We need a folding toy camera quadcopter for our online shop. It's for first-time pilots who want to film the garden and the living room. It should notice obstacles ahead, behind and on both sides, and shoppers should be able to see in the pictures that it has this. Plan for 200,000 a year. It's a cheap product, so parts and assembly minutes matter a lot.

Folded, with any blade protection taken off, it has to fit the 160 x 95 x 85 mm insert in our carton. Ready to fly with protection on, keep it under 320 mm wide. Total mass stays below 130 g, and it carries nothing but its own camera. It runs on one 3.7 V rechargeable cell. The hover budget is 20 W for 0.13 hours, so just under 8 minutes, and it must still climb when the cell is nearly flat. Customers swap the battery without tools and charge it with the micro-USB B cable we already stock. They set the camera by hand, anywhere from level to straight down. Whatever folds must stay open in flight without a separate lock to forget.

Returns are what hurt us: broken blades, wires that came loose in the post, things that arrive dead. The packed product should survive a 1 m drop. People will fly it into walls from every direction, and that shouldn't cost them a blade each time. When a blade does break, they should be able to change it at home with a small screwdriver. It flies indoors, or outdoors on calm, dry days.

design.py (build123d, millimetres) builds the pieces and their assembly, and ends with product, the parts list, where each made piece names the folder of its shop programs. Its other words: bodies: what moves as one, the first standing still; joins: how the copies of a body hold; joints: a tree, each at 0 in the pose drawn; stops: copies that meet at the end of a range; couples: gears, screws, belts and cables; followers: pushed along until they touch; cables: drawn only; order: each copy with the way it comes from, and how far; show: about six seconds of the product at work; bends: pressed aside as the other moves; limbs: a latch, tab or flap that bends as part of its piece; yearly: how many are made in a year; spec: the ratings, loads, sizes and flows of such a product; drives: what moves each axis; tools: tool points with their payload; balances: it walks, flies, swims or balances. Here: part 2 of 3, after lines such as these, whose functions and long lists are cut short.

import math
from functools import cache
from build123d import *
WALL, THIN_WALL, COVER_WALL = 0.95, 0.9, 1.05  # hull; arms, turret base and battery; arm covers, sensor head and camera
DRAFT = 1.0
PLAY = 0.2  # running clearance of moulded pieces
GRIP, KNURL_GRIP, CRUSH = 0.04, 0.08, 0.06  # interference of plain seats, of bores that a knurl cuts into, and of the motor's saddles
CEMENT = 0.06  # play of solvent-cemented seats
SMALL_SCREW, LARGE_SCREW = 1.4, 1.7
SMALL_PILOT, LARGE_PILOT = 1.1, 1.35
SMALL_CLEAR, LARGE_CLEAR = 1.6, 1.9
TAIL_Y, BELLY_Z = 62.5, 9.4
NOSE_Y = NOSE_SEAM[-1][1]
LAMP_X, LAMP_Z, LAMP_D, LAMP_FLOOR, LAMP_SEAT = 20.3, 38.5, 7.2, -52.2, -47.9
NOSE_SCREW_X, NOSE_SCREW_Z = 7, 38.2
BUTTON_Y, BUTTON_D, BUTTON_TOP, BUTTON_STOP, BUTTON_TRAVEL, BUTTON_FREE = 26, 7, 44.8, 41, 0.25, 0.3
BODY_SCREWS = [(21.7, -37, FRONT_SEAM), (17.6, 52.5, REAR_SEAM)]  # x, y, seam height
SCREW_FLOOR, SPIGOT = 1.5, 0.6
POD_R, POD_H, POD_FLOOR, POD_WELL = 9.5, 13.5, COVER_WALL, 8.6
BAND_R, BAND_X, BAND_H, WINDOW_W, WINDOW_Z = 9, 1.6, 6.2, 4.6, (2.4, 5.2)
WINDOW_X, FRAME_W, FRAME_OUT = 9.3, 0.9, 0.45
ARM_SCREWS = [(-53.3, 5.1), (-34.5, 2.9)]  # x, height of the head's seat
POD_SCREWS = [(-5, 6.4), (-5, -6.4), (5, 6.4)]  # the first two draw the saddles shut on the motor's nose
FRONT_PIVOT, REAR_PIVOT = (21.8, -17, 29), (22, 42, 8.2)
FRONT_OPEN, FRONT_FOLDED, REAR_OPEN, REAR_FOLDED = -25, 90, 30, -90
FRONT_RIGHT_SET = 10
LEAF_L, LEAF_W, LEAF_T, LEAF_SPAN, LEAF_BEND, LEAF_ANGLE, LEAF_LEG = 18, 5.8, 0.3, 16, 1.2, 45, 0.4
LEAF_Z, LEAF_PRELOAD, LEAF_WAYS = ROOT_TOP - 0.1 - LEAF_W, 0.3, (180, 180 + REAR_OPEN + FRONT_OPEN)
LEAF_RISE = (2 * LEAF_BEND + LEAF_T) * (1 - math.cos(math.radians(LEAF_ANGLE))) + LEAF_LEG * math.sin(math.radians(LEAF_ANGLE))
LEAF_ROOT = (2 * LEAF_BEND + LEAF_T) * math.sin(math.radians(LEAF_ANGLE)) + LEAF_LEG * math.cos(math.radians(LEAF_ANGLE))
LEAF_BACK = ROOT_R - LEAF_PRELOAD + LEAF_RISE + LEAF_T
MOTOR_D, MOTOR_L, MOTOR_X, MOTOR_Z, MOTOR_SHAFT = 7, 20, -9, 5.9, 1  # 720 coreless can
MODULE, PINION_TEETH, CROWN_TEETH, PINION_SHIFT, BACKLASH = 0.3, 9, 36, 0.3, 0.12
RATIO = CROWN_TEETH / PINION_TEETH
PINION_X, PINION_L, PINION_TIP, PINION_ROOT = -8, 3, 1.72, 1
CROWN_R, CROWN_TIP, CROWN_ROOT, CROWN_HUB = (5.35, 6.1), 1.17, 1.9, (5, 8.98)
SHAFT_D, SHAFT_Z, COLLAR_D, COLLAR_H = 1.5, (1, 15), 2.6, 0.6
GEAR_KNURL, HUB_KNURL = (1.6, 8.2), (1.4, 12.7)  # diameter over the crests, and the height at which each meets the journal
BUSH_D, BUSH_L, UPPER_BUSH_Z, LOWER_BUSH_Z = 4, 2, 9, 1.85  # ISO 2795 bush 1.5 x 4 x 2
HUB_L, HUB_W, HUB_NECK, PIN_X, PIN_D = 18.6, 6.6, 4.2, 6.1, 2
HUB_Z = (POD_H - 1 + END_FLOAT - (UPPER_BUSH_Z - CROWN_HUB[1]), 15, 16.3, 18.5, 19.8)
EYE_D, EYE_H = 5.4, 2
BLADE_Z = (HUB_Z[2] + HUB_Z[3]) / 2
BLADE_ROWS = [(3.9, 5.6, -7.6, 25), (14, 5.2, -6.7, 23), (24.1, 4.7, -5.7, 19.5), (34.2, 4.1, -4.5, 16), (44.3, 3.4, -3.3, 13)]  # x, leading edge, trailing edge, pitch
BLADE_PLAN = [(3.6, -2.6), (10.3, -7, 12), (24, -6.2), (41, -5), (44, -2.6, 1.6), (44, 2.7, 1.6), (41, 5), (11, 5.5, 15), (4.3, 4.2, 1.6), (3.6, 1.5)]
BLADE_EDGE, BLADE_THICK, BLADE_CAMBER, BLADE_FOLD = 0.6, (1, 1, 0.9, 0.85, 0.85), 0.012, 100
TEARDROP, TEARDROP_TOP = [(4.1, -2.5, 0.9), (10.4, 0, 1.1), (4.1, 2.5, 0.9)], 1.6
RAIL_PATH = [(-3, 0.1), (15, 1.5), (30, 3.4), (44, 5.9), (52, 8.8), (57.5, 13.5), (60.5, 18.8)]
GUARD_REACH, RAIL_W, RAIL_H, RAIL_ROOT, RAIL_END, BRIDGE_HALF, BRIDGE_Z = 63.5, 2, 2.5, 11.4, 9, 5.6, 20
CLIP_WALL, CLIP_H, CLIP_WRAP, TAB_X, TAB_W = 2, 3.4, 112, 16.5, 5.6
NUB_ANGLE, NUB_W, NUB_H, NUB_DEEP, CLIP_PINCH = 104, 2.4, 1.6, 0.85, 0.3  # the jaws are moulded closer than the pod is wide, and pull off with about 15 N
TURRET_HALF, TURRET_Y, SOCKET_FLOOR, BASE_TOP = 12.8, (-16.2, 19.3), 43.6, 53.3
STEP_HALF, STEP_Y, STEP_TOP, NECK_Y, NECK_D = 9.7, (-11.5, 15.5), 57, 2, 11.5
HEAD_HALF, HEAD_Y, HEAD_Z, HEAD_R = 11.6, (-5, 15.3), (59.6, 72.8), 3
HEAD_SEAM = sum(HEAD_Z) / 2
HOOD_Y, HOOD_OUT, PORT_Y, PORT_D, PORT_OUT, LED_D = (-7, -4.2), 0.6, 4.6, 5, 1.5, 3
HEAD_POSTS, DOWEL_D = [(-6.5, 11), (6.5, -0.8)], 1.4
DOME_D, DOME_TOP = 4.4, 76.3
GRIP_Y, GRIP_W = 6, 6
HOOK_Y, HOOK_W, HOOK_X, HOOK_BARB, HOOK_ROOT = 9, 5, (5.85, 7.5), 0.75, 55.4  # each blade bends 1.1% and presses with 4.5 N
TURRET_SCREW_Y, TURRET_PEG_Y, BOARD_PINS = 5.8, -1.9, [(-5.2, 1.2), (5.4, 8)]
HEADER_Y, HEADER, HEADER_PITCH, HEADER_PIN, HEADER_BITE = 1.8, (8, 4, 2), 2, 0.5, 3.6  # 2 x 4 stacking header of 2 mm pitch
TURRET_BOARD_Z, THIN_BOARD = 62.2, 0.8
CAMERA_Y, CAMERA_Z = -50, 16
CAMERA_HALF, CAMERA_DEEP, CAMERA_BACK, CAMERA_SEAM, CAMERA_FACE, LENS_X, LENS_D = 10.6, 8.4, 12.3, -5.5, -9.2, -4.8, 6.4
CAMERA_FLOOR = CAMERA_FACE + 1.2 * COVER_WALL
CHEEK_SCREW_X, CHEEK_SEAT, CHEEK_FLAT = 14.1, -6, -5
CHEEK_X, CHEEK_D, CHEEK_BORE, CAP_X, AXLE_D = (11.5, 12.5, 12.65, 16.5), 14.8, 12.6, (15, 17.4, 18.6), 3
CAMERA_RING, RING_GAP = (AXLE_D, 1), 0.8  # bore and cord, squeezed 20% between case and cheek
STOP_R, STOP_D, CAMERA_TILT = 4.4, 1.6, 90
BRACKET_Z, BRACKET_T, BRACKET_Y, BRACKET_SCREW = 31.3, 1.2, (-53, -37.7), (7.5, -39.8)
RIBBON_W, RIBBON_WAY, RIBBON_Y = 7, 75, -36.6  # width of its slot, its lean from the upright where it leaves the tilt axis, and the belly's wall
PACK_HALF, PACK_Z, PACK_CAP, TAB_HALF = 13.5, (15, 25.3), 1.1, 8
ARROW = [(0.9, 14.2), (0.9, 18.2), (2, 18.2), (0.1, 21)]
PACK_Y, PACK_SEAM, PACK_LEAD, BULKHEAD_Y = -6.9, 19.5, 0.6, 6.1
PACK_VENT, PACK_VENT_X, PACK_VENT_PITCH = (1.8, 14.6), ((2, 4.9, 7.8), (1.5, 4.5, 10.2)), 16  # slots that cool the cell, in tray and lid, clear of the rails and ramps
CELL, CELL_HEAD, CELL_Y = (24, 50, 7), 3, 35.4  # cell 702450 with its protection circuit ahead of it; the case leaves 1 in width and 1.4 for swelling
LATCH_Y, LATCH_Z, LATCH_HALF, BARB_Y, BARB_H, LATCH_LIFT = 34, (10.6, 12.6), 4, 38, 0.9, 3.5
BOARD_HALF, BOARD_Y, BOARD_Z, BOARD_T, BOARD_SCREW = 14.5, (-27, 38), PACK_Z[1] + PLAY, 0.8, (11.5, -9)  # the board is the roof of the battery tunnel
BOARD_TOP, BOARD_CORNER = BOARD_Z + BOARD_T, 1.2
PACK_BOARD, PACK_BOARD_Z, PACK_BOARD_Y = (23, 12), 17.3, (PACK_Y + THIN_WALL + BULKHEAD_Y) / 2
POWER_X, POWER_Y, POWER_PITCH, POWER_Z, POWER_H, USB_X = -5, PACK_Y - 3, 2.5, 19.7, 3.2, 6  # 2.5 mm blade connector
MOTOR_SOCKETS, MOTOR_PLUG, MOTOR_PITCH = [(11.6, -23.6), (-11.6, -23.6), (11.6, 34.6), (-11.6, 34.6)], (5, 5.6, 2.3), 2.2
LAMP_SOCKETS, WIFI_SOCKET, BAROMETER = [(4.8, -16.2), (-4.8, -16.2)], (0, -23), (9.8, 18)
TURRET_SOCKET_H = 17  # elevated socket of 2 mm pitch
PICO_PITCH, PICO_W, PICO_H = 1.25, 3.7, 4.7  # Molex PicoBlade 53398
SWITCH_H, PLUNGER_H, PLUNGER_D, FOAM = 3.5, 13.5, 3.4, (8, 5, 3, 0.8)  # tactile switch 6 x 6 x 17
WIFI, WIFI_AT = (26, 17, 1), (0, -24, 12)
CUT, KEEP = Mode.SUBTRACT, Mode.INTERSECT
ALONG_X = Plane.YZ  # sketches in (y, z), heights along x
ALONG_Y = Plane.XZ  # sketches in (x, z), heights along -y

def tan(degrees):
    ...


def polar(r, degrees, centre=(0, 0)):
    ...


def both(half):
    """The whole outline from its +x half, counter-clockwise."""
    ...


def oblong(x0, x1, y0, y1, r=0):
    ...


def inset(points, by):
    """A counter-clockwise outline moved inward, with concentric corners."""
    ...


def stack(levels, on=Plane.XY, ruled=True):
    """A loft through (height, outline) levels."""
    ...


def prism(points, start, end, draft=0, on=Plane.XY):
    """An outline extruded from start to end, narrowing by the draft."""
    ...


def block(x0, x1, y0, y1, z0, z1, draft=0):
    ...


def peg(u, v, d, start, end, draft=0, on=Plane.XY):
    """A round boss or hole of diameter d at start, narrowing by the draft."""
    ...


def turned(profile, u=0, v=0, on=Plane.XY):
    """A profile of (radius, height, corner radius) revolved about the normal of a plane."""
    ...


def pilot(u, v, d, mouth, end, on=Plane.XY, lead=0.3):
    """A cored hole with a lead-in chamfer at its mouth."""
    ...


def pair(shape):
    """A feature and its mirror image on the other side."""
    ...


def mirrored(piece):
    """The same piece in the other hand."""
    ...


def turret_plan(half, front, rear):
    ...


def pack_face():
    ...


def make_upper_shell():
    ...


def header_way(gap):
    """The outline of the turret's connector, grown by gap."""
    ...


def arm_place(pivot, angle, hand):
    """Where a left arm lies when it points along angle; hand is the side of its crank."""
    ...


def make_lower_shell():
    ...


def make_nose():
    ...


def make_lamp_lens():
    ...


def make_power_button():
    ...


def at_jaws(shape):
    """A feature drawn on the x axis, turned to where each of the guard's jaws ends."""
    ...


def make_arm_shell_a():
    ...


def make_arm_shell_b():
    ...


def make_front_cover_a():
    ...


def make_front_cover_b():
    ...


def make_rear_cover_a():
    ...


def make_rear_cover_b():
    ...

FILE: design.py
def make_detent_leaf():
    """It lies along x with its back on z = 0 and its nose upward, as it is before it is fitted."""
    inner, outer, turn = LEAF_BEND, LEAF_BEND + LEAF_T, LEAF_ANGLE
    crest, root = (0, LEAF_RISE - inner), (LEAF_ROOT, outer)
    with BuildPart() as leaf:
        with BuildSketch(Plane.XZ):
            with BuildLine():
                for over, under in ((outer, inner), (inner, outer)):
                    nose, heel = [polar(over, 90 - turn * k / 2, crest) for k in range(3)], [polar(under, 270 - turn * k / 2, root) for k in (2, 1, 0)]
                    ThreePointArc(*nose)
                    Line(nose[2], heel[0])
                    ThreePointArc(*heel)
                    Line(heel[2], (LEAF_L / 2, outer - under))
                Line((LEAF_L / 2, 0), (LEAF_L / 2, LEAF_T))
                Line((0, LEAF_RISE), (0, LEAF_RISE + LEAF_T))
            make_face()
            mirror(about=Plane.YZ)
        extrude(amount=LEAF_W / 2, both=True)
    return leaf.part


def pinion_flank(r):
    """Half the angle that a pinion tooth takes up at radius r, and the pressure angle there, in radians."""
    pitch_r, involute = MODULE * PINION_TEETH / 2, lambda a: math.tan(a) - a
    angle = math.acos(min(pitch_r * math.cos(math.radians(20)) / r, 1))
    return (math.pi / 2 + 2 * PINION_SHIFT * tan(20) - 0.1) / PINION_TEETH + involute(math.radians(20)) - involute(angle), angle


def make_pinion():
    radii = (PINION_ROOT, 1.28, 1.5, PINION_TIP)
    with BuildPart() as pinion:
        with BuildSketch():
            with BuildLine():
                for k in range(PINION_TEETH):
                    middle, pitch = k * 360 / PINION_TEETH, 360 / PINION_TEETH
                    rise, fall = ([polar(r, middle + side * math.degrees(pinion_flank(r)[0])) for r in radii] for side in (-1, 1))
                    Line(*rise[:2])
                    ThreePointArc(*rise[1:])
                    Line(rise[3], fall[3])
                    ThreePointArc(*fall[:0:-1])
                    Polyline(fall[1], fall[0], polar(PINION_ROOT, middle + pitch - math.degrees(pinion_flank(PINION_ROOT)[0])))
            make_face()
        extrude(amount=PINION_L)
        add(pilot(0, 0, MOTOR_SHAFT - GRIP, 0, PINION_L, lead=0.15), mode=CUT)
    return pinion.part


def make_crown_gear():
    root = MOTOR_Z + CROWN_ROOT
    sections = []
    for r in CROWN_R:  # at each radius the tooth is the rack that rolls on the pinion there
        rolling = r / RATIO
        half_angle, pressure = pinion_flank(rolling)
        half = lambda depth: min(math.pi * r / CROWN_TEETH - rolling * half_angle - BACKLASH / 2 + (depth - rolling) * math.tan(pressure), 0.5)
        sections.append((r, both([(half(CROWN_TIP), MOTOR_Z + CROWN_TIP), (half(CROWN_ROOT + 0.02), root + 0.02)])))
    with BuildPart() as gear:
        add(turned([(0, CROWN_HUB[0]), (1.7, CROWN_HUB[0]), (1.75, root), (CROWN_R[1] + 0.1, root), (CROWN_R[1] + 0.1, root + 0.9), (1.8, root + 0.9), (1.6, CROWN_HUB[1]), (0, CROWN_HUB[1])]))
        with PolarLocations(0, CROWN_TEETH, start_angle=180 / CROWN_TEETH):
            add(stack(sections, ALONG_X))
        with PolarLocations(3.5, 5):
            Cylinder(1.1, 30, mode=CUT)
        add(pilot(0, 0, GEAR_KNURL[0] - KNURL_GRIP, *CROWN_HUB, lead=0.2), mode=CUT)
    return gear.part


def shaft_profile():
    r, (low, high), collar = SHAFT_D / 2, SHAFT_Z, CROWN_HUB[0]
    (gear_d, gear_z), (hub_d, hub_z) = GEAR_KNURL, HUB_KNURL
    return [(0, low), (r - 0.2, low), (r, low + 0.3), (r, collar - COLLAR_H), (COLLAR_D / 2, collar - COLLAR_H), (COLLAR_D / 2, collar), (gear_d / 2, collar), (gear_d / 2, gear_z - 0.2), (r, gear_z),
            (r, hub_z - 0.2), (hub_d / 2, hub_z), (hub_d / 2, high - 0.3), (hub_d / 2 - 0.2, high), (0, high)]


def make_rotor_shaft():
    with BuildPart() as shaft:  # the hub's knurl passes through gear and bush, and the gear's bore clears the journal; both knurls are drawn plain, over their crests
        add(turned(shaft_profile()))
    return shaft.part


def make_hub():
    neck, under, floor, top, cap = HUB_Z
    with BuildPart() as hub:
        with BuildSketch(Plane.XY.offset(under)):
            SlotOverall(HUB_L, HUB_W)
        extrude(amount=floor - under)
        add([peg(0, 0, HUB_NECK, under, neck, DRAFT), peg(0, 0, HUB_NECK, floor, top, DRAFT)])
        add(pair(turned([(0, floor), (PIN_D / 2, floor), (PIN_D / 2, cap - 0.5), (PIN_D / 2 - 0.3, cap - 0.2), (0, cap - 0.2)], PIN_X)))
        add([block(-0.5, 0.5, side * 1.5, side * (HUB_W / 2 - 0.2), floor, top) for side in (1, -1)])
        add([pilot(0, 0, HUB_KNURL[0] - KNURL_GRIP, neck, SHAFT_Z[1] + 0.4), pilot(0, 0, SMALL_PILOT, top, SHAFT_Z[1], lead=0.2)], mode=CUT)
    return hub.part


def make_hub_cap():
    under, top = HUB_Z[3:]
    with BuildPart() as cap:
        with BuildSketch(Plane.XY.offset(under)):
            SlotOverall(HUB_L, HUB_W)
        extrude(amount=top - under - 0.3)
        with BuildSketch(Plane.XY.offset(top - 0.3)):
            SlotOverall(HUB_L, HUB_W)
            SlotOverall(HUB_L - 1.6, HUB_W - 1.6, mode=CUT)
            Rectangle(HUB_L - 1, 0.7)
            Circle(2.2)
            with Locations((PIN_X, 0), (-PIN_X, 0)):
                Circle(1.8)
                Rectangle(0.7, HUB_W - 1)
            Circle(1.5, mode=CUT)
        extrude(amount=0.7, taper=3)
        add(pair(pilot(PIN_X, 0, PIN_D + 0.1, under, top + 1, lead=0.2)), mode=CUT)
        add(peg(0, 0, SMALL_CLEAR, under, top), mode=CUT)
    return cap.part


def blade_line(x, y, pitch):
    """A point on the blade's mean surface."""
    return Vector(x, y, y * tan(pitch) - BLADE_CAMBER * y * y)


@cache
def make_blade_ccw():
    wires = []
    for (x, lead, trail, pitch), middle in zip(BLADE_ROWS, BLADE_THICK):
        spots = [(blade_line(x, y, pitch), Vector(0, 0, thick / 2)) for y, thick in ((lead, BLADE_EDGE), ((lead + trail) / 2, middle), (trail, BLADE_EDGE))]
        back, face = [p + h for p, h in spots], [p - h for p, h in spots]
        wires.append(Wire([Edge.make_three_point_arc(*back), Edge.make_line(back[2], face[2]), Edge.make_three_point_arc(*face[::-1]), Edge.make_line(face[0], back[0])]))
    with BuildPart() as blade:
        add(Solid.make_loft(wires))
        add(prism(BLADE_PLAN, -6, 6), mode=KEEP)
        add([peg(0, 0, EYE_D, 0, side * EYE_H / 2, 2) for side in (1, -1)])
        add(prism([(1, -1.9), (5, -2.3, 3), (9.4, 0, 1.1), (5, 2.3, 3), (1, 1.9)], -EYE_H / 2, EYE_H / 2))
        add(prism(TEARDROP, 0, TEARDROP_TOP, 5))
        add(prism(inset(TEARDROP, 0.75), TEARDROP_TOP - 0.3, TEARDROP_TOP + 1), mode=CUT)
        Cylinder((PIN_D + PLAY) / 2, 2 * EYE_H, mode=CUT)
    return blade.part


def make_blade_cw():
    return mirrored(make_blade_ccw())


def rail_line(lift):
    """The guard's side view: its middle line moved up by lift, further where it is steep."""
    points = [Vector(x, 0, z + lift * (1 + 0.5 * max(x - 44, 0) / 16)) for x, z in RAIL_PATH]
    end = Vector(GUARD_REACH + 1, 0, BRIDGE_Z + lift * 1.1)
    return [Edge.make_spline(points), Edge.make_line(points[-1], end)], points[0], end


def clip_band(lift):
    """The clip's side view, which climbs from the rails to the tab."""
    return [(-8, 0.1 + lift), (4, 0.1 + lift), (9.5, sum(WINDOW_Z) / 2 + lift), (TAB_X + 1, sum(WINDOW_Z) / 2 + lift)]


def make_guard():
    (upper, a, b), (lower, c, d) = rail_line(RAIL_H / 2), rail_line(-RAIL_H / 2)
    side_view = Face(Wire([*upper, Edge.make_line(b, d), *lower, Edge.make_line(c, a)]))
    bevel = GUARD_REACH - 4.5
    with BuildPart() as rails:
        add(Solid.extrude(side_view.moved(Location((0, -15, 0))), (0, 30, 0)))
        add(prism([(-2, -RAIL_ROOT, 1), (bevel, -RAIL_END), (GUARD_REACH, -BRIDGE_HALF), (GUARD_REACH, BRIDGE_HALF), (bevel, RAIL_END), (-2, RAIL_ROOT, 1)], -5, 30), mode=KEEP)
        way = [(-5, RAIL_ROOT - RAIL_W), (bevel - 3.2, RAIL_END - RAIL_W + 0.1), (bevel - 2.6, RAIL_END - RAIL_W - 0.7), (bevel - 0.8, RAIL_END - RAIL_W - 0.7), (GUARD_REACH - 2.6, BRIDGE_HALF - 1.2)]
        add(prism([*((x, -y) for x, y in way), *way[::-1]], -5, 30), mode=CUT)
    with BuildPart() as guard:
        with BuildSketch(Plane.XY.offset(-3)):
            Circle(POD_R + CLIP_WALL)
            with Locations((BAND_X, 0)):
                Circle(BAND_R + CLIP_WALL)
            with Locations((TAB_X - 3, 0)):
                RectangleRounded(6, TAB_W, 1.2)
            with Locations((BAND_X + BAND_R, 0)):
                RectangleRounded(2 * (CLIP_WALL + FRAME_OUT), WINDOW_W + 2 * FRAME_W + 3, 1.2)
            Polygon((0, 0), polar(20, CLIP_WRAP), (-20, 0), polar(20, -CLIP_WRAP), align=None, mode=CUT)
        extrude(amount=10)
        add(prism([*clip_band(-CLIP_H / 2), *clip_band(CLIP_H / 2)[::-1]], -15, 15, on=ALONG_Y), mode=KEEP)
        add(block(BAND_X + BAND_R + CLIP_WALL + FRAME_OUT + 0.1, 20, -5, 5, WINDOW_Z[0] + 1.4, 7), mode=CUT)
        add(rails.part)
        add([peg(0, 0, 2 * POD_R - CLIP_PINCH, -5, 10), peg(BAND_X, 0, 2 * BAND_R + 0.04, -5, 10)], mode=CUT)
        half = WINDOW_W / 2 + FRAME_W + 0.1
        add(peg(BAND_X, 0, 2 * (BAND_R + FRAME_OUT) + 0.04, -5, 10) & block(0, 20, -half, half, -5, 10), mode=CUT)
        add(block(-8, 0, -POD_R - 0.05, POD_R + 0.05, -3, 0.1), mode=CUT)
        # a tooth in the pod's window keeps it level, and a nub on each jaw keeps it on: 25 degrees in, 60 out
        add(block(WINDOW_X + 0.1, BAND_X + BAND_R + 1, -WINDOW_W / 2 + 0.1, WINDOW_W / 2 - 0.1, WINDOW_Z[0] + 0.1, WINDOW_Z[1] - 0.1))
        add(at_jaws(prism([(POD_R - NUB_DEEP, -0.35), (POD_R + 0.15, -NUB_W / 2 - 0.1), (POD_R + 0.15, NUB_W / 2 + 0.15), (POD_R - NUB_DEEP, 0.1)], 0.1, NUB_H - 0.15)))
    return guard.part


def terrace(plan, start, top, draft, r):
    """A drafted step whose upper edge is rounded."""
    level = lambda a: (top - r + r * math.sin(math.radians(a)), inset(plan, (top - r - start) * tan(draft) + r - r * math.cos(math.radians(a))))
    return [stack([(start, plan), level(0)]), stack([level(a) for a in (0, 30, 60, 90)], ruled=False)]


@cache
def base_form(w):
    """The turret's stepped base and neck, w inside the skin."""
    with BuildPart() as form:
        add(terrace(inset(turret_plan(TURRET_HALF, *TURRET_Y), w), SOCKET_FLOOR - w, BASE_TOP - w, 3, 0.8 - w / 2))
        add(terrace(inset(turret_plan(STEP_HALF, *STEP_Y), w), BASE_TOP - w - 0.5, STEP_TOP - w, 4, 0.9 - w / 2))
        add(turned([(0, STEP_TOP - 2), (NECK_D / 2 + 1.8 - w, STEP_TOP - 2), (NECK_D / 2 + 1.7 - w, STEP_TOP + 0.3 - w * 0.6), (NECK_D / 2 - w, STEP_TOP + 1.3 - w * 0.6), (NECK_D / 2 - 0.05 - w, HEAD_Z[0] - w), (0, HEAD_Z[0] - w)], 0, NECK_Y))
    return form.part


def make_turret_base():
    catch, (inner, outer) = SOCKET_FLOOR - WALL, HOOK_X
    with BuildPart() as base:
        add(base_form(0))
        add([rib for z in (47, 48.5, 50) for rib in pair(prism(oblong(GRIP_Y - GRIP_W / 2, GRIP_Y + GRIP_W / 2, z, z + 0.8), TURRET_HALF - 0.8, TURRET_HALF + 0.25 - (z - SOCKET_FLOOR) * tan(3), on=ALONG_X))])
        add(base_form(THIN_WALL), mode=CUT)
        # two spring blades, notched for the seat's floor and ramped 30 degrees in and 50 out: the turret pulls out with about 20 N, and bears 7 N on its head
        neck, tip = outer - HOOK_BARB, catch - 2.5
        notch = [(neck, SOCKET_FLOOR), (neck, catch), (outer + 0.1, catch - 0.7), (outer + 0.1, catch - 0.75), (outer - 1, tip), (outer + 1, tip), (outer + 1, SOCKET_FLOOR)]
        blade = prism(inset(oblong(inner, outer, HOOK_Y - HOOK_W / 2, HOOK_Y + HOOK_W / 2), 0.02), tip, STEP_TOP - 0.5, -0.5)
        add(pair(blade.cut(prism(notch, 0, -20, on=ALONG_Y))))
        add(pair(block(inner - 0.9, STEP_HALF - 0.7, HOOK_Y - HOOK_W / 2 - 0.3, HOOK_Y + HOOK_W / 2 + 1, STEP_TOP - 0.7, HOOK_ROOT)))
        # boss for the neck screw, hole for the head's peg, and the way for the header
        add(peg(0, TURRET_SCREW_Y, 3.1, HEAD_Z[0] - 4.5, HEAD_Z[0] - 0.5, -DRAFT))
        add([pilot(0, TURRET_SCREW_Y, SMALL_PILOT, HEAD_Z[0], HEAD_Z[0] - 4), peg(0, TURRET_PEG_Y, DOWEL_D, HEAD_Z[0] + 1, HEAD_Z[0] - 1.5), prism(header_way(0.15), HEAD_Z[0] + 1, HEAD_Z[0] - 1.5)], mode=CUT)
    return base.part


def head_form(side, w, grow=0.0, span=HEAD_Y):
    """The upper (1) or lower (-1) half of the sensor head, w inside its skin."""
    half, high = HEAD_HALF + grow - w, (HEAD_Z[1] - HEAD_Z[0]) / 2 + grow - w
    section = both([(half, HEAD_SEAM - side * w), (half - 0.12, HEAD_SEAM + side * high, HEAD_R + grow - w)])
    return prism(section, 20, -20, on=ALONG_Y) & prism(oblong(-20, 20, span[0] + w, span[1] - w), HEAD_SEAM - side * w, HEAD_SEAM + side * 10, DRAFT)


def ports(d, inner, outer):
    """Four bores or collars on the head's seam, measured from the skin."""
    return [*pair(peg(PORT_Y, HEAD_SEAM, d, HEAD_HALF + inner, HEAD_HALF + outer, on=ALONG_X)), peg(0, HEAD_SEAM, d, -HEAD_Y[1] - inner, -HEAD_Y[1] - outer, on=ALONG_Y), peg(0, HEAD_SEAM, d, -HEAD_Y[0] + inner, -HEAD_Y[0] + outer, on=ALONG_Y)]

def head_half(side):
    with BuildPart() as half:
        add(head_form(side, 0, HOOD_OUT, HOOD_Y))
        add(head_form(side, COVER_WALL, HOOD_OUT, (HOOD_Y[0] - 3, HEAD_Y[0] + 1.3)), mode=CUT)
        add(head_form(side, 0))
        add(head_form(side, COVER_WALL), mode=CUT)
        add(ports(PORT_D, -COVER_WALL + 0.2, PORT_OUT))
        add(ports(LED_D + 0.05, -3, 3), mode=CUT)
        add(block(-20, 20, -20, 20, HEAD_SEAM, HEAD_SEAM - side * 10), mode=CUT)
    return half.part


def make_head_top():
    top, (screw, dowel) = HEAD_Z[1], HEAD_POSTS
    with BuildPart() as head:
        add(head_half(1))
        add([peg(*screw, PORT_D, top - 0.5, top + 0.8), peg(*screw, 4.8, HEAD_SEAM, top - 0.5, -DRAFT)])
        add([peg(*screw, 2.9, HEAD_SEAM + 2, top + 1, -0.5), peg(*screw, SMALL_CLEAR, HEAD_SEAM, top)], mode=CUT)
        add([peg(*dowel, 2.4, HEAD_SEAM, top - 0.5, -DRAFT), peg(*dowel, DOWEL_D - PLAY / 2, HEAD_SEAM, HEAD_SEAM - 2.2), peg(*dowel, DOWEL_D - PLAY / 2, HEAD_SEAM - 2.2, HEAD_SEAM - 2.5, 45)])  # the dowel locates the half that the screw holds
        add(peg(0, PORT_Y, 7.6, top - 3.6, top - 0.5, -DRAFT).cut(peg(0, PORT_Y, 5.5, top - 3.6, top - COVER_WALL)))  # a collar shades the receiver from the emitters
        add([peg(*pin, 1.4, TURRET_BOARD_Z + THIN_BOARD + 0.05, top - 0.5, -DRAFT) for pin in BOARD_PINS])  # these hold the board down as the turret is plugged in
        add(peg(0, PORT_Y, DOME_D + 0.1, top - 2, top + 1), mode=CUT)
    return head.part


def make_head_bottom():
    floor = HEAD_Z[0]
    with BuildPart() as head:
        add(head_half(-1))
        for (x, y), d in zip(HEAD_POSTS, (SMALL_PILOT, DOWEL_D)):  # posts that carry the board
            add([peg(x, y, 3.2, HEAD_SEAM, floor + 0.5, -0.5), peg(x, y, 4.2, TURRET_BOARD_Z, floor + 0.5)])
            add(pilot(x, y, d, HEAD_SEAM, HEAD_SEAM - 4, lead=0.2), mode=CUT)
        add(turned([(0, floor + 0.5), (0, floor - 1.3), (DOWEL_D / 2 - 0.3, floor - 1.3), (DOWEL_D / 2 - 0.05, floor - 1), (DOWEL_D / 2 - 0.05, floor + 0.5)], 0, TURRET_PEG_Y))  # peg that clocks the head
        add([prism(header_way(0.15), floor - 2, floor + 2), peg(0, TURRET_SCREW_Y, SMALL_CLEAR, floor - 1, floor + 2)], mode=CUT)
    return head.part


def camera_form(w):
    """The camera's case, w inside its skin."""
    plan = inset(oblong(-CAMERA_HALF, CAMERA_HALF, -CAMERA_DEEP, CAMERA_DEEP, 2.2), w)
    barrel = turned([(0, -CAMERA_HALF - 1), (CAMERA_BACK - 2.4 - w, -CAMERA_HALF - 1), (CAMERA_BACK - w, -CAMERA_HALF + 1.6 + w * 0.4, 1.5), (CAMERA_BACK - w, CAMERA_HALF - 1.6 - w * 0.4, 1.5), (CAMERA_BACK - 2.4 - w, CAMERA_HALF + 1), (0, CAMERA_HALF + 1)], on=ALONG_X)
    return prism(plan, CAMERA_SEAM - w, CAMERA_BACK + 1, DRAFT) & barrel.fuse(block(-20, 20, -20, 20, -10, 3))


def ribbon_slot():
    """The slot round the case's back, in which the ribbon stays still while the camera tilts."""
    return block(LENS_X - RIBBON_W / 2, LENS_X + RIBBON_W / 2, -4.6, CAMERA_DEEP + 2, 0.8, CAMERA_BACK + 2, -DRAFT)


def make_camera_case():
    pad = CHEEK_X[0] - RING_GAP
    with BuildPart() as case:
        add(camera_form(0))
        add(pair(peg(0, 0, AXLE_D + 3, CAMERA_HALF - 0.8, pad, on=ALONG_X)))
        add([lug for y, z in ((STOP_R, 0), (0, -STOP_R)) for lug in pair(peg(y, z, STOP_D + 0.03, CAMERA_HALF - 0.8, CHEEK_X[0] - PLAY, DRAFT, ALONG_X))])  # stop lugs
        add(camera_form(COVER_WALL), mode=CUT)
        add(pair(pilot(0, 0, AXLE_D + PLAY, pad, pad - 2.5, ALONG_X, 0.2)), mode=CUT)
        add(ribbon_slot(), mode=CUT)
    return case.part


def bezel_form(w):
    rim = oblong(-CAMERA_HALF, CAMERA_HALF, -CAMERA_DEEP, CAMERA_DEEP, 2.2)
    return stack([(CAMERA_FACE + w * 1.2, inset(oblong(-CAMERA_HALF + 0.5, CAMERA_HALF - 0.5, -CAMERA_DEEP + 1.1, CAMERA_DEEP - 1.1, 2.4), w)), (CAMERA_SEAM, inset(rim, w * 1.05))])


def make_camera_bezel():
    with BuildPart() as bezel:
        add(bezel_form(0))
        add(bezel_form(COVER_WALL), mode=CUT)
        for side in (1, -1):  # tongues that locate it in the case
            add(prism([(side * y, z) for y, z in ((6.2, CAMERA_FACE + 1), (6.9, CAMERA_FACE + 1), (7.6, CAMERA_SEAM), (7.35, CAMERA_SEAM), (7.3, CAMERA_SEAM + 1.2), (6.4, CAMERA_SEAM + 1.5))], -4, 4, on=ALONG_X))
        add(prism(oblong(-9.2, 9.2, -6.4, 6.4, 1.8), CAMERA_FACE - 1, CAMERA_FACE + 0.2), mode=CUT)
        add(peg(LENS_X, 0, LENS_D + 0.1, CAMERA_FACE - 1, CAMERA_FACE + 2), mode=CUT)
    return bezel.part


def between_cheeks(half, top):
    """The room between the bracket's two cheeks, up to the height top."""
    return prism(both([(half + 30 * tan(0.6), -30), (half - top * tan(0.6), top)]), -30, 30, on=ALONG_Y)


def cheek_well(front):
    """The oval well and the hole for a cheek's screw, open forward as far as front."""
    return prism(oblong(CHEEK_SCREW_X - 1.45, CHEEK_SCREW_X + 1.45, -1.45, 4.6, 1.4), -CHEEK_SEAT, -front, on=ALONG_Y).fuse(peg(CHEEK_SCREW_X, 0, SMALL_CLEAR, -CHEEK_FLAT - 0.1, -CHEEK_SEAT + 1, on=ALONG_Y))


def make_camera_bracket():
    inner, floor, plate, outer = CHEEK_X
    front, rear, top, ledge = BRACKET_Y[0] - CAMERA_Y, BRACKET_Y[1] - CAMERA_Y, BRACKET_Z - CAMERA_Z, STOP_D / 2
    with BuildPart() as cheek:
        add(prism([(-6.6, 2), (6.8, -2), (rear, 4, 3), (rear, top), (front, top), (-6.2, 9, 8)], inner - 0.3, plate, on=ALONG_X))
        add(turned([(0, inner - 0.3), (CHEEK_D / 2, inner - 0.3), (CHEEK_D / 2 - 0.08, outer, 0.5), (0, outer)], on=ALONG_X))
        add(between_cheeks(inner, 30), mode=CUT)
        # two ribs, whose ends stop the camera's lugs
        ribs = [(-STOP_R - 1, ledge), (front + 0.1, ledge), (front + 1.5, top), (front, top)], oblong(STOP_R - 1, STOP_R + 1, ledge, top)
        add([prism(rib, inner - 1, inner + 0.2, on=ALONG_X).cut(between_cheeks(inner - 0.65, 30)) for rib in ribs])
        add([peg(0, 0, CHEEK_BORE, floor, outer + 1, on=ALONG_X) & block(0, 30, CHEEK_FLAT, 10, -10, 10), peg(0, 0, AXLE_D + 0.1, inner - 1, outer, on=ALONG_X)], mode=CUT)
        add(cheek_well(-10), mode=CUT)
    with BuildPart() as bracket:
        add(pair(cheek.part))
        add(block(-inner - 0.5, inner + 0.5, front, rear, top - BRACKET_T, top))
        add(pair(peg(BRACKET_SCREW[0], BRACKET_SCREW[1] - CAMERA_Y, LARGE_CLEAR, top - 2, top + 1)), mode=CUT)
        add(prism(oblong(-8.5, 8.5, front + 2.5, rear - 5, 1.5), top - 2, top + 1), mode=CUT)
    return bracket.part


def make_cheek_cap():
    (start, step, top), r = CAP_X, (CHEEK_BORE - CEMENT) / 2
    with BuildPart() as cap:  # its pin is the camera's axle
        add(turned([(0, 8.6), (AXLE_D / 2 - 0.4, 8.6), (AXLE_D / 2 - 0.04, 9), (AXLE_D / 2, CHEEK_X[1]), (AXLE_D / 2 + 0.4, CHEEK_X[1]), (AXLE_D / 2 + 0.5, top - 1), (3.6, top - 1), (3.7, step - 1), (r - 1.05, step - 1), (r - 1, start), (r - 0.3, start), (r, start + 0.3),
                    (r, CHEEK_X[3]), (r - 0.2, step, 0.3), (4.6, step), (4.4, top, 0.3), (0, top)]))
        # a flat that clocks it, and a boss for the cheek's screw
        add([block(-1.3, 1.3, y, -1, CHEEK_SCREW_X - 1.4, z - 0.5, -0.5) for y, z in ((CHEEK_FLAT, step), (-3.8, top))])
        add(block(-8, 8, -8, CHEEK_FLAT + CEMENT / 2, 0, CHEEK_X[3] + 0.05), mode=CUT)
        add(pilot(0, CHEEK_SCREW_X, SMALL_PILOT, -CHEEK_FLAT - CEMENT / 2, 1.3, ALONG_Y, 0.15), mode=CUT)
    return cap.part


def pack_section(w=0.0):
    return inset(oblong(-PACK_HALF, PACK_HALF, *PACK_Z, 1.6), w)


def pack_form(side, w):
    """The battery case's lid (1) or tray (-1), w inside its skin. It is open at the tail, and its nose is chamfered all round."""
    high, half, end = abs(PACK_Z[side > 0] - PACK_SEAM) - w, PACK_HALF - w, TAIL_Y - PACK_CAP + w
    section = lambda lead: both([(half - lead, PACK_SEAM - side * w), (half - lead - high * tan(0.6), PACK_SEAM + side * (high - lead), 1.6 - w)])
    levels = [(-PACK_Y - w, section(PACK_LEAD - w * 0.3)), (-PACK_Y - 2 * PACK_LEAD - w * 0.35, section(0)), (-end, section(0))]
    return stack(levels, ALONG_Y) & block(-20, 20, PACK_Y + w, 70, PACK_SEAM - side * w, PACK_SEAM + side * 10, 0.6)


def pack_windows():
    """The windows in the case's nose, for the power socket and the USB micro-B socket."""
    top = PACK_BOARD_Z + THIN_BOARD
    return [block(POWER_X - 4.1, POWER_X + 4.1, PACK_Y - 1, PACK_Y + 2, top - 0.1, top + POWER_H + 0.1), prism(oblong(USB_X - 4, USB_X + 4, top - 0.2, top + 2.9, 0.6), 1 - PACK_Y, -PACK_Y - 2, on=ALONG_Y)]


def pack_half(side):
    """A half of the case, with the bulkhead between cell and board."""
    with BuildPart() as half:
        add(pack_form(side, 0))
        add(pack_form(side, THIN_WALL), mode=CUT)
        add(block(-20, 20, BULKHEAD_Y, BULKHEAD_Y + THIN_WALL, PACK_SEAM, PACK_Z[side > 0], -0.5) & pack_form(side, THIN_WALL / 2))
        add(pack_windows(), mode=CUT)
        with BuildSketch(Plane.XY.offset(PACK_SEAM)), Locations([(way * x, CELL_Y) for x in PACK_VENT_X[side > 0] for way in (1, -1)]), GridLocations(0, PACK_VENT_PITCH, 1, 3):
            SlotOverall(*PACK_VENT[::-1], rotation=90)
        extrude(amount=side * 10, mode=CUT)
    return half.part


def make_battery_tray():
    root, edge = TAIL_Y - PACK_CAP, PACK_BOARD[0] / 2
    with BuildPart() as tray:
        add(pack_half(-1))
        for y in (PACK_BOARD_Y - 3.5, PACK_BOARD_Y + 3.5):  # stepped ribs carry the board and keep it central; the bulkhead takes the push of its plugs
            add(pair(block(edge - 2, PACK_HALF - 0.5, y - 0.5, y + 0.5, PACK_Z[0] + 0.6, PACK_SEAM, 0.5).cut(block(0, edge + 0.1, y - 1, y + 1, PACK_BOARD_Z, PACK_SEAM + 1))))
        stop = prism([(LATCH_Y, LATCH_Z[1] + 0.1 + (root - LATCH_Y) * tan(LATCH_LIFT)), (root, LATCH_Z[1] + 0.2), (root, PACK_Z[0] + 0.5), (LATCH_Y, PACK_Z[0] + 0.5)], -1, 1, on=ALONG_X)
        add(stop & block(-0.5, 0.5, LATCH_Y - 1, root + 1, PACK_Z[0] + 0.5, LATCH_Z[1], DRAFT))  # the latch bottoms on this rib before it is overbent
    return tray.part


def make_battery_lid():
    edge, inner = PACK_BOARD[0] / 2, PACK_HALF - THIN_WALL - CEMENT
    with BuildPart() as lid:
        add(pack_half(1))
        add(prism(oblong(POWER_X - 4.6, POWER_X + 4.6, PACK_SEAM - 1, PACK_SEAM + 1.8, 0.6), 1 - BULKHEAD_Y, -BULKHEAD_Y - 2, on=ALONG_Y), mode=CUT)  # way for the cell's leads
        # two stepped tongues enter the tray between its ribs: they locate the lid and hold the board down
        y0, y1 = PACK_BOARD_Y - 0.6, PACK_BOARD_Y + 0.6
        tongue = block(edge - 0.8, inner, y0, y1, PACK_SEAM, PACK_BOARD_Z - 0.4, 0.5).cut(block(0, edge + 0.1, y0, y1, PACK_Z[0], PACK_BOARD_Z + THIN_BOARD + 0.05))
        add(pair(tongue) + pair(block(edge - 0.8, PACK_HALF - 0.5, y0, y1, PACK_SEAM, PACK_Z[1] - 0.6, -0.5)))
    return lid.part


def make_battery_cap():
    mouth, (low, high) = TAIL_Y - PACK_CAP, LATCH_Z
    with BuildPart() as cap:
        add(prism(pack_face(), -mouth, -TAIL_Y + 0.1, on=ALONG_Y))
        add(prism(both(ARROW), -TAIL_Y + 0.25, -TAIL_Y - 1, on=ALONG_Y), mode=CUT)
        add(prism(pack_section(THIN_WALL + 0.1), -mouth, -mouth + 0.5, on=ALONG_Y))  # a flat spigot locates the case's halves and backs the cell
        # the latch: a doubler, and on it a tongue with a barb, pressed up by the thumb
        add(block(-TAB_HALF + 1, TAB_HALF - 1, mouth - 0.7, mouth, BELLY_Z + 0.3, PACK_Z[0] - 0.2).cut(block(-1, 1, 0, mouth, high + 0.1, 20)))
        add(prism(oblong(-LATCH_HALF, LATCH_HALF, low - 0.1, high + 0.1), -mouth, -LATCH_Y, 0.5, ALONG_Y))
        barb = BELLY_Z + WALL - BARB_H
        add(block(-LATCH_HALF + 0.5, LATCH_HALF - 0.5, LATCH_Y, BARB_Y, barb, low + 0.3))
        add(prism([(LATCH_Y - 1, barb - 1), (BARB_Y - 0.5, barb - 1), (BARB_Y - 0.5, barb), (LATCH_Y, high - 0.8), (LATCH_Y - 1, high - 0.8)], -5, 5, on=ALONG_X), mode=CUT)  # one ramp, from the tip down to the barb
    return cap.part


def make_main_board():
    with BuildPart() as board:
        with BuildSketch(), Locations((0, sum(BOARD_Y) / 2)):
            RectangleRounded(2 * BOARD_HALF, BOARD_Y[1] - BOARD_Y[0], BOARD_CORNER)
        extrude(amount=BOARD_T)
        with Locations(BOARD_SCREW, (-BOARD_SCREW[0], BOARD_SCREW[1])):
            Cylinder(LARGE_CLEAR / 2, 4, mode=CUT)
        with Locations((POWER_X, POWER_Y)), GridLocations(POWER_PITCH, 0, 3, 1):
            Cylinder(0.5, 4, mode=CUT)
    return board.part


TURRET_BOARD = (-10, 10, -3.4, 13.9)


def make_turret_board():
    with BuildPart() as board:
        add(prism(oblong(*TURRET_BOARD, 1), 0, THIN_BOARD))
        with Locations(*HEAD_POSTS):
            Cylinder(1.7, 4, mode=CUT)
        with Locations((0, HEADER_Y)), GridLocations(HEADER_PITCH, HEADER_PITCH, 4, 2):
            Cylinder(0.4, 4, mode=CUT)
    return board.part


def make_battery_board():
    with BuildPart() as board:
        with BuildSketch():
            RectangleRounded(*PACK_BOARD, 0.6)
        extrude(amount=THIN_BOARD)
    return board.part


def make_barometer_foam():
    with BuildPart() as foam:
        with BuildSketch():
            RectangleRounded(*FOAM[:2], FOAM[3])
        extrude(amount=FOAM[2])
    return foam.part


# Bought parts
def make_screw(d, length):
    head, high = round(1.9 * d, 1), 0.83 * d
    with BuildPart() as screw:
        add(turned([(0, -length), (0.15, -length), (d / 2, 0.8 * d - length), (d / 2, 0), (head / 2, 0), (head / 2, high * 0.58), (head * 0.35, high), (0, high)]))
        with BuildSketch(Plane.XY.offset(high)):
            Rectangle(d, 0.25 * d)
            Rectangle(0.25 * d, d)
        extrude(amount=-0.5 * high, mode=CUT)
    return screw.part


def make_o_ring(bore, cord):
    with BuildPart() as ring:
        Torus((bore + cord) / 2, cord / 2)
    return ring.part


def make_bush():
    with BuildPart() as bush:
        add(turned([(SHAFT_D / 2 + 0.02, 0), (BUSH_D / 2 - 0.2, 0), (BUSH_D / 2, 0.2), (BUSH_D / 2, BUSH_L - 0.2), (BUSH_D / 2 - 0.2, BUSH_L), (SHAFT_D / 2 + 0.02, BUSH_L)]))
    return bush.part


def make_motor_can():
    with BuildPart() as can:
        add(turned([(0, -MOTOR_L), (MOTOR_D / 2, -MOTOR_L), (MOTOR_D / 2, 0, 0.4), (MOTOR_SHAFT / 2 + 0.02, 0), (MOTOR_SHAFT / 2 + 0.02, -MOTOR_L + 2), (0, -MOTOR_L + 2)]))
    return can.part


def make_motor_shaft():
    with BuildPart() as shaft:
        add(peg(0, 0, MOTOR_SHAFT, -MOTOR_L + 2.05, 3.8))
    return shaft.part


def make_lamp():
    with BuildPart() as lamp:
        add(turned([(0, 0), (1.9, 0), (1.9, 1), (LED_D / 2, 1), (LED_D / 2, 5.16, 1.4), (0, 5.16)]))
        add(pair(block(1, 1.5, -0.25, 0.25, -4, 0)))
    return lamp.part


def make_emitter():
    drop = HEAD_SEAM - TURRET_BOARD_Z - THIN_BOARD
    with BuildPart() as emitter:  # it looks along x; its leads are formed down to the board
        add(turned([(0, 0), (1.9, 0), (1.9, 1), (LED_D / 2, 1), (LED_D / 2, 5.16, 1.4), (0, 5.16)], on=ALONG_X))
        for y in (1.27, -1.27):
            add([block(-1, 0, y - 0.25, y + 0.25, -0.25, 0.25), block(-1, -0.5, y - 0.25, y + 0.25, -drop, 0), block(-1, 0.4, y - 0.25, y + 0.25, -drop, -drop + 0.4)])
    return emitter.part


def make_receiver():
    top = DOME_TOP - TURRET_BOARD_Z - THIN_BOARD
    with BuildPart() as receiver:
        add(turned([(0, top - 6), (2.6, top - 6), (2.6, top - 4.6), (DOME_D / 2, top - 4.6), (DOME_D / 2, top, 2.1), (0, top)]))
        add([block(x - 0.25, x + 0.25, -0.25, 0.25, 0, top - 6) for x in (-1.5, 0, 1.5)])
    return receiver.part


def make_camera_module():
    with BuildPart() as module:
        add(turned([(0, -2.5), (LENS_D / 2, -2.5), (LENS_D / 2, 1.2), (2.4, 1.2), (1.6, 0.8), (0, 0.8)]))
        add(block(-3.7, 3.7, -3.7, 3.7, -4.5, -2.5))
    return module.part


def make_wifi_module():
    with BuildPart() as module:
        add([block(-WIFI[0] / 2, WIFI[0] / 2, -WIFI[1] / 2, WIFI[1] / 2, 0, WIFI[2]), block(-8, 6, -3, 6, WIFI[2], WIFI[2] + 2), block(LENS_X - 5, LENS_X + 5, -8, -5, WIFI[2], WIFI[2] + 1.2)])
    return module.part


def make_cell():
    with BuildPart() as cell:
        add(prism(oblong(-CELL[0] / 2, CELL[0] / 2, -CELL[2] / 2, CELL[2] / 2, 1.5), -CELL[1] / 2, CELL[1] / 2, on=ALONG_Y))
        add(prism(inset(oblong(-CELL[0] / 2, CELL[0] / 2, -CELL[2] / 2, CELL[2] / 2, 1.5), 0.5), CELL[1] / 2, CELL[1] / 2 + CELL_HEAD, on=ALONG_Y))
    return cell.part


def make_socket(pins):
    half, deep = ((pins - 1) * PICO_PITCH + 3) / 2, PICO_W / 2
    with BuildPart() as socket:
        add([block(-half, half, -deep, deep, 0, PICO_H), block(-half - 1.7, half + 1.7, -deep, 0.35, 0, 0.3)])
        add([block(-half + 0.5, half - 0.5, -deep + 0.5, deep - 0.5, 1.2, PICO_H), block(-0.5, 0.5, -PICO_W, 0, 2.5, PICO_H)], mode=CUT)
    return socket.part


def make_plug(pins):
    half, deep = ((pins - 1) * PICO_PITCH + 3) / 2, PICO_W / 2
    with BuildPart() as plug:
        add(prism(inset(oblong(-half, half, -deep, deep), 0.5 - GRIP / 2), 1.2, PICO_H))
        add([block(-half, half, -deep + 0.5, deep - 0.5, PICO_H, PICO_H + 1), block(-0.45, 0.45, -deep, 0, 2.6, PICO_H)])
    return plug.part


def make_motor_socket():
    half, deep = MOTOR_PLUG[0] / 2, MOTOR_PLUG[1] / 2
    with BuildPart() as socket:  # the leads leave toward -y
        add(block(-half, half, -deep, deep, 0, MOTOR_PLUG[2] - 0.15))
        add([block(-half + 0.5, half - 0.5, -deep + 0.4, deep - 0.5, 0.3, 3), block(-1.7, 1.7, -deep, 0, 0.3, 3)], mode=CUT)
    return socket.part


def make_motor_plug():
    half, deep = MOTOR_PLUG[0] / 2, MOTOR_PLUG[1] / 2
    with BuildPart() as plug:
        add(prism(inset(oblong(-half + 0.5, half - 0.5, -deep + 0.4, deep - 0.5), -GRIP / 2), 0.3, MOTOR_PLUG[2]))
        add(block(-1.65, 1.65, -deep, 0, 0.3, MOTOR_PLUG[2]))
    return plug.part


def make_turret_plug():
    """Two insulators on eight long pins, from the turret's board down to the seat's floor."""
    low, pin = SOCKET_FLOOR - TURRET_BOARD_Z, HEADER_PIN / 2
    with BuildPart() as header:
        add([prism(header_way(0), z, z + HEADER[2]) for z in (-HEADER[2], low)])
        with Locations((0, HEADER_Y)), GridLocations(HEADER_PITCH, HEADER_PITCH, 4, 2):
            add(stack([(z, oblong(-half, half, -half, half)) for z, half in ((low - HEADER_BITE, 0.1), (low - HEADER_BITE + 0.4, pin), (THIN_BOARD + 0.6, pin))]))
    return header.part


def make_turret_socket():
    top, pin = TURRET_SOCKET_H, (HEADER_PIN - GRIP) / 2
    with BuildPart() as socket:
        add(prism(header_way(0), 0, top))
        with Locations((0, HEADER_Y)), GridLocations(HEADER_PITCH, HEADER_PITCH, 4, 2):  # each funnel leads to a fork contact, drawn as the hole's walls
            add(stack([(z, oblong(-half, half, -half, half)) for z, half in ((top - 4.3, pin), (top - 0.6, pin), (top, 0.75))]), mode=CUT)
    return socket.part


def make_power_header():
    level = POWER_Z - BOARD_Z
    with BuildPart() as header:
        add(block(-3.9, 3.9, -1.3, 1.3, level - 1.3, 0))
        for x in (-POWER_PITCH, 0, POWER_PITCH):
            blade = [(-y, oblong(x - thick, x + thick, level - high, level + high)) for y, thick, high in ((0, 0.3, 0.8), (7.7, 0.3, 0.8), (8.5, 0.1, 0.4))]
            add([peg(x, 0, 0.9, 0, BOARD_T + 1), stack(blade, ALONG_Y)])
    return header.part


def make_power_socket():
    with BuildPart() as socket:
        add(block(-3.9, 3.9, 0, 7, 0, POWER_H))
        with GridLocations(POWER_PITCH, 0, 3, 1):  # each funnel leads to a pair of spring contacts, drawn as the slot's walls
            add(prism(both([(0.9, 0), (0.3, 1.5), (0.3, 6)]), 0.3, POWER_H - 0.3), mode=CUT)
    return socket.part


def make_usb_socket():
    shell = both([(2.7, 0), (3.75, 1), (3.75, 2.6)])
    with BuildPart() as socket:  # micro-USB B, with its mouth toward -y
        add(prism(shell, 0, -5.5, on=ALONG_Y))
        add(prism(inset(shell, 0.3), 0.1, -5, on=ALONG_Y), mode=CUT)
        add(block(-1.8, 1.8, 0.6, 5.2, 1.4, 2))
    return socket.part


def make_charger():
    with BuildPart() as charger:
        add(block(-2.45, 2.45, -1.95, 1.95, 0, 1.5))
        add([block(x - 0.2, x + 0.2, -3, 3, 0, 0.2) for x in (-1.905, -0.635, 0.635, 1.905)])
    return charger.part


def make_switch():
    with BuildPart() as switch:
        add(block(-3, 3, -3, 3, 0, SWITCH_H))
        add(peg(0, 0, PLUNGER_D + 0.1, SWITCH_H, SWITCH_H - 2 - BUTTON_TRAVEL), mode=CUT)
    return switch.part


def make_switch_plunger():
    with BuildPart() as plunger:
        add(peg(0, 0, PLUNGER_D, SWITCH_H - 2, SWITCH_H + PLUNGER_H))
    return plunger.part


def make_barometer():
    with BuildPart() as sensor:
        add(block(-1, 1, -1.25, 1.25, 0, 1))
    return sensor.part


# The four arms: name, side, pivot, direction, open and folded direction (as on the left side), hand of the shell, spin seen from above, direction of the hub, fold of its two blades
ARMS = [("front left", 1, FRONT_PIVOT, FRONT_OPEN, FRONT_OPEN, FRONT_FOLDED, 1, -1, -24, (75, 89)),
        ("front right", -1, FRONT_PIVOT, FRONT_RIGHT_SET, FRONT_OPEN, FRONT_FOLDED, -1, 1, 70, (-29, 12)),
        ("rear left", 1, REAR_PIVOT, REAR_OPEN, REAR_OPEN, REAR_FOLDED, -1, 1, -6, (-49, -11)),
        ("rear right", -1, REAR_PIVOT, REAR_OPEN, REAR_OPEN, REAR_FOLDED, 1, -1, 5, (71, -12))]
PIVOTS = [(side * pivot[0], *pivot[1:]) for _, side, pivot, *_ in ARMS]
HEADINGS = [angle if side > 0 else 180 - angle for _, side, _, angle, *_ in ARMS]
arms = [arm_place(pivot, heading, arm[6]) for pivot, heading, arm in zip(PIVOTS, HEADINGS, ARMS)]
rotors = [Location(place.position, (0, 0, arm[8])) for place, arm in zip(arms, ARMS)]
blades = [[rotor * Rot(0, 0, 180 * k) * Location((PIN_X, 0, BLADE_Z), (0, 0, fold)) for k, fold in enumerate(arm[9])] for rotor, arm in zip(rotors, ARMS)]
motors = [place * Location((MOTOR_X, 0, MOTOR_Z), (0, 90, 0)) for place in arms]
leaves = [Location(pivot, (0, 0, 90 + arm[1] * (LEAF_WAYS[k // 2] - 90))) * Location(Plane((LEAF_BACK, 0, LEAF_Z + LEAF_W / 2), x_dir=(0, -1, 0), z_dir=(-1, 0, 0))) for k, (pivot, arm) in enumerate(zip(PIVOTS, ARMS))]
camera = Location((0, CAMERA_Y, CAMERA_Z))
UP, SIDES = Rot(180, 0, 0), (1, -1)  # UP turns a screw to point upward
HEADINGS_IR, EMITTER_BACK = (-90, 0, 90, 180), 3.6
emitters = [Location((x, y, HEAD_SEAM), (0, 0, a)) * Location((-EMITTER_BACK, 0, 0)) for (x, y), a in zip(((0, HEAD_Y[0]), (HEAD_HALF, PORT_Y), (0, HEAD_Y[1]), (-HEAD_HALF, PORT_Y)), HEADINGS_IR)]
lamps = [Location((side * LAMP_X, LAMP_SEAT + 1, LAMP_Z), (90, 0, 0)) for side in SIDES]


def on_board(spot):
    return Location((*spot, BOARD_TOP))


motor_sockets = [on_board((x, y)) * Rot(0, 0, 180 * (y > 0)) for x, y in MOTOR_SOCKETS]


if __name__ == "__main__":
    shell_a, shell_b, blade_ccw, blade_cw = make_arm_shell_a(), make_arm_shell_b(), make_blade_ccw(), make_blade_cw()
    hub, hub_cap, guard, crown_gear, pinion, rotor_shaft, bush = make_hub(), make_hub_cap(), make_guard(), make_crown_gear(), make_pinion(), make_rotor_shaft(), make_bush()
    motor_can, motor_shaft, emitter, lamp, lamp_lens, cheek_cap = make_motor_can(), make_motor_shaft(), make_emitter(), make_lamp(), make_lamp_lens(), make_cheek_cap()
    cover_screw, head_screw, short_screw, body_screw = make_screw(SMALL_SCREW, 4), make_screw(SMALL_SCREW, 5), make_screw(LARGE_SCREW, 5), make_screw(LARGE_SCREW, 6)
    detent_leaf, camera_ring = make_detent_leaf(), make_o_ring(*CAMERA_RING)
    motor_socket, motor_plug, lamp_socket, lamp_plug = make_motor_socket(), make_motor_plug(), make_socket(2), make_plug(2)
    assembly = Compound(children=[
        Location() * make_lower_shell(),  # Lower shell-1
        Location() * make_upper_shell(),  # Upper shell-1
        Location() * make_nose(),  # Nose-1
        *[Location((side * LAMP_X, LAMP_FLOOR, LAMP_Z), (90, 0, 0)) * lamp_lens for side in SIDES],  # Lamp lens
        *[place * lamp for place in lamps],  # Lamp
        Location((0, BUTTON_Y, 0)) * make_power_button(),  # Power button-1
        *[arms[k] * shell_a for k in (0, 3)],  # Arm shell A
        *[arms[k] * shell_b for k in (1, 2)],  # Arm shell B
        arms[0] * make_front_cover_a(),  # Front cover A-1
        arms[1] * make_front_cover_b(),  # Front cover B-1
        arms[2] * make_rear_cover_b(),  # Rear cover B-1
        arms[3] * make_rear_cover_a(),  # Rear cover A-1
        *[place * Location((x, 0, seat)) * UP * cover_screw for place in arms for x, seat in ARM_SCREWS],  # Cover screw
        *[place * Location((x, arm[6] * y, -POD_FLOOR)) * UP * cover_screw for place, arm in zip(arms, ARMS) for x, y in POD_SCREWS],  # Pod screw
        *[place * Location((0, 0, z)) * bush for place in arms for z in (UPPER_BUSH_Z, LOWER_BUSH_Z)],  # Bush
        *[place * motor_can for place in motors],  # Motor
        *[place * motor_shaft for place in motors],  # Motor shaft
        *[place * Location((0, 0, PINION_X - MOTOR_X), (0, 0, 180)) * pinion for place in motors],  # Pinion
        *[place * crown_gear for place in arms],  # Crown gear
        *[place * rotor_shaft for place in arms],  # Rotor shaft
        *[place * hub for place in rotors],  # Hub
        *[place * hub_cap for place in rotors],  # Hub cap
        *[place * Location((0, 0, HUB_Z[4] - 0.3)) * cover_screw for place in rotors],  # Hub screw
        *[place * blade_cw for k in (0, 3) for place in blades[k]],  # Blade CW
        *[place * blade_ccw for k in (1, 2) for place in blades[k]],  # Blade CCW
        *[place * guard for place in arms],  # Guard
        *[place * detent_leaf for place in leaves],  # Detent leaf
        *[Location((side * x, y, z - SPIGOT - SCREW_FLOOR)) * UP * body_screw for x, y, z in BODY_SCREWS for side in SIDES],  # Body screw
        *[Location((side * NOSE_SCREW_X, NOSE_Y + 1.35, NOSE_SCREW_Z), (-90, 0, 0)) * body_screw for side in SIDES],  # Nose screw
        Location() * make_turret_base(),  # Turret base-1
        Location() * make_head_bottom(),  # Head bottom-1
        Location() * make_head_top(),  # Head top-1
        Location((0, TURRET_SCREW_Y, HEAD_Z[0] + COVER_WALL)) * cover_screw,  # Neck screw-1
        Location((*HEAD_POSTS[0], HEAD_SEAM + 2)) * head_screw,  # Head screw-1
        Location((0, 0, TURRET_BOARD_Z)) * make_turret_board(),  # Turret board-1
        *[place * emitter for place in emitters],  # Infrared emitter
        Location((0, PORT_Y, TURRET_BOARD_Z + THIN_BOARD)) * make_receiver(),  # Infrared receiver-1
        camera * make_camera_bracket(),  # Camera bracket-1
        *[Location((side * BRACKET_SCREW[0], BRACKET_SCREW[1], BRACKET_Z - BRACKET_T)) * UP * short_screw for side in SIDES],  # Bracket screw
        *[camera * Rot(0, side * 90, 0) * cheek_cap for side in SIDES],  # Cheek cap
        *[camera * Location((side * CHEEK_SCREW_X, CHEEK_SEAT, 0), (90, 0, 0)) * cover_screw for side in SIDES],  # Cheek screw

        *[camera * Location((side * (CHEEK_X[0] - RING_GAP / 2), 0, 0), (0, 90, 0)) * camera_ring for side in SIDES],  # Camera ring
        camera * make_camera_case(),  # Camera case-1
        camera * make_camera_bezel(),  # Camera bezel-1
        camera * Location((LENS_X, 0, CAMERA_FLOOR)) * UP * make_camera_module(),  # Camera module-1
        Location(WIFI_AT) * make_wifi_module(),  # Wi-Fi module-1
        Location((0, 0, BOARD_Z)) * make_main_board(),  # Main board-1
        *[on_board((side * BOARD_SCREW[0], BOARD_SCREW[1])) * short_screw for side in SIDES],  # Board screw
        *[place * motor_socket for place in motor_sockets],  # Motor socket
        *[place * motor_plug for place in motor_sockets],  # Motor plug
        *[on_board(spot) * lamp_socket for spot in LAMP_SOCKETS],  # Lamp socket
        *[on_board(spot) * lamp_plug for spot in LAMP_SOCKETS],  # Lamp plug
        on_board(WIFI_SOCKET) * make_socket(4),  # Wi-Fi socket-1
        on_board(WIFI_SOCKET) * make_plug(4),  # Wi-Fi plug-1
        on_board((0, 0)) * make_turret_socket(),  # Turret socket-1
        Location((0, 0, TURRET_BOARD_Z)) * make_turret_plug(),  # Turret plug-1
        on_board((0, BUTTON_Y)) * make_switch(),  # Power switch-1
        on_board((0, BUTTON_Y)) * make_switch_plunger(),  # Switch plunger-1
        on_board(BAROMETER) * make_barometer(),  # Barometer-1
        on_board(BAROMETER) * make_barometer_foam(),  # Barometer foam-1
        Location((POWER_X, POWER_Y, BOARD_Z)) * make_power_header(),  # Power header-1
        Location() * make_battery_tray(),  # Battery tray-1
        Location() * make_battery_lid(),  # Battery lid-1
        Location() * make_battery_cap(),  # Battery cap-1
        Location((0, CELL_Y, PACK_Z[0] + THIN_WALL + 0.1 + CELL[2] / 2)) * make_cell(),  # Cell-1
        Location((0, PACK_BOARD_Y, PACK_BOARD_Z)) * make_battery_board(),  # Battery board-1
        Location((POWER_X, PACK_Y + 0.1, PACK_BOARD_Z + THIN_BOARD)) * make_power_socket(),  # Power socket-1
        Location((USB_X, PACK_Y + 0.1, PACK_BOARD_Z + THIN_BOARD)) * make_usb_socket(),  # USB socket-1
        Location((USB_X, PACK_BOARD_Y + 2.4, PACK_BOARD_Z + THIN_BOARD)) * make_charger(),  # Charger-1
    ])


def spot(place, *point):
    return [round(v, 3) for v in (place * Location(point)).position]


def way(place, *direction):
    return [round(v, 5) for v in (place * Location(direction)).position - place.position]


def made(name, material="ABS", finish="#2b2d33 plastic", **more):
    return {name: {"folder": name.lower().replace(" ", "_"), "material": material, "finish": finish, **more}}


def bought(names, what, material, finish, *grams):
    return {name: {"bought": what, "material": material, "finish": finish, "grams": g} for name, g in zip(names.split(", "), grams)}


def put(copies, direction=None, travel=20):
    return {"put": copies.split(", "), **({"from": list(direction), "travel": travel} if direction else {})}


def group(name, *steps):
    return {"group": name, "steps": list(steps)}


BLACK = "#17181b plastic"
ABOVE, BELOW, AHEAD, BEHIND, LEFT, RIGHT = (0, 0, 1), (0, 0, -1), (0, -1, 0), (0, 1, 0), (1, 0, 0), (-1, 0, 0)
SHELLS = ["Arm shell A-1", "Arm shell B-1", "Arm shell B-2", "Arm shell A-2"]
COVERS = ["Front cover A-1", "Front cover B-1", "Rear cover B-1", "Rear cover A-1"]
BLADES = [("Blade CW-1", "Blade CW-2"), ("Blade CCW-1", "Blade CCW-2"), ("Blade CCW-3", "Blade CCW-4"), ("Blade CW-3", "Blade CW-4")]
GUARD_OFF, PACK_OUT = 65, 71
bodies = {"hull": ["Lower shell-1"], "camera": ["Camera case-1", "Camera bezel-1", "Camera module-1"], "button": ["Power button-1"], "plunger": ["Switch plunger-1"],
          "battery": ["Battery tray-1", "Battery lid-1", "Battery cap-1", "Cell-1", "Battery board-1", "Power socket-1", "USB socket-1", "Charger-1"]}
joints, joins, stops, couples, drives, arm_steps = [], [], [], [], [], []
fold_to = {name: side * (folded - angle) for name, side, _, angle, _, folded, *_ in ARMS}
open_to = {name: side * (opened - angle) for name, side, _, angle, opened, *_ in ARMS}


def stowed(k):
    """The guard pulled off, the hub laid along its arm, and a rear rotor's outer blade turned aside to pass the front leg."""
    name, side, hub_angle, folds = ARMS[k][0], ARMS[k][1], ARMS[k][8], ARMS[k][9]
    outer, turn = divmod((HEADINGS[k] - hub_angle + 90) % 360, 180)
    return {f"{name} guard": GUARD_OFF, f"{name} rotor": turn - 90, **{f"{name} blade {i + 1}": 90 * side * (k > 1 and i == outer) - fold for i, fold in enumerate(folds)}}
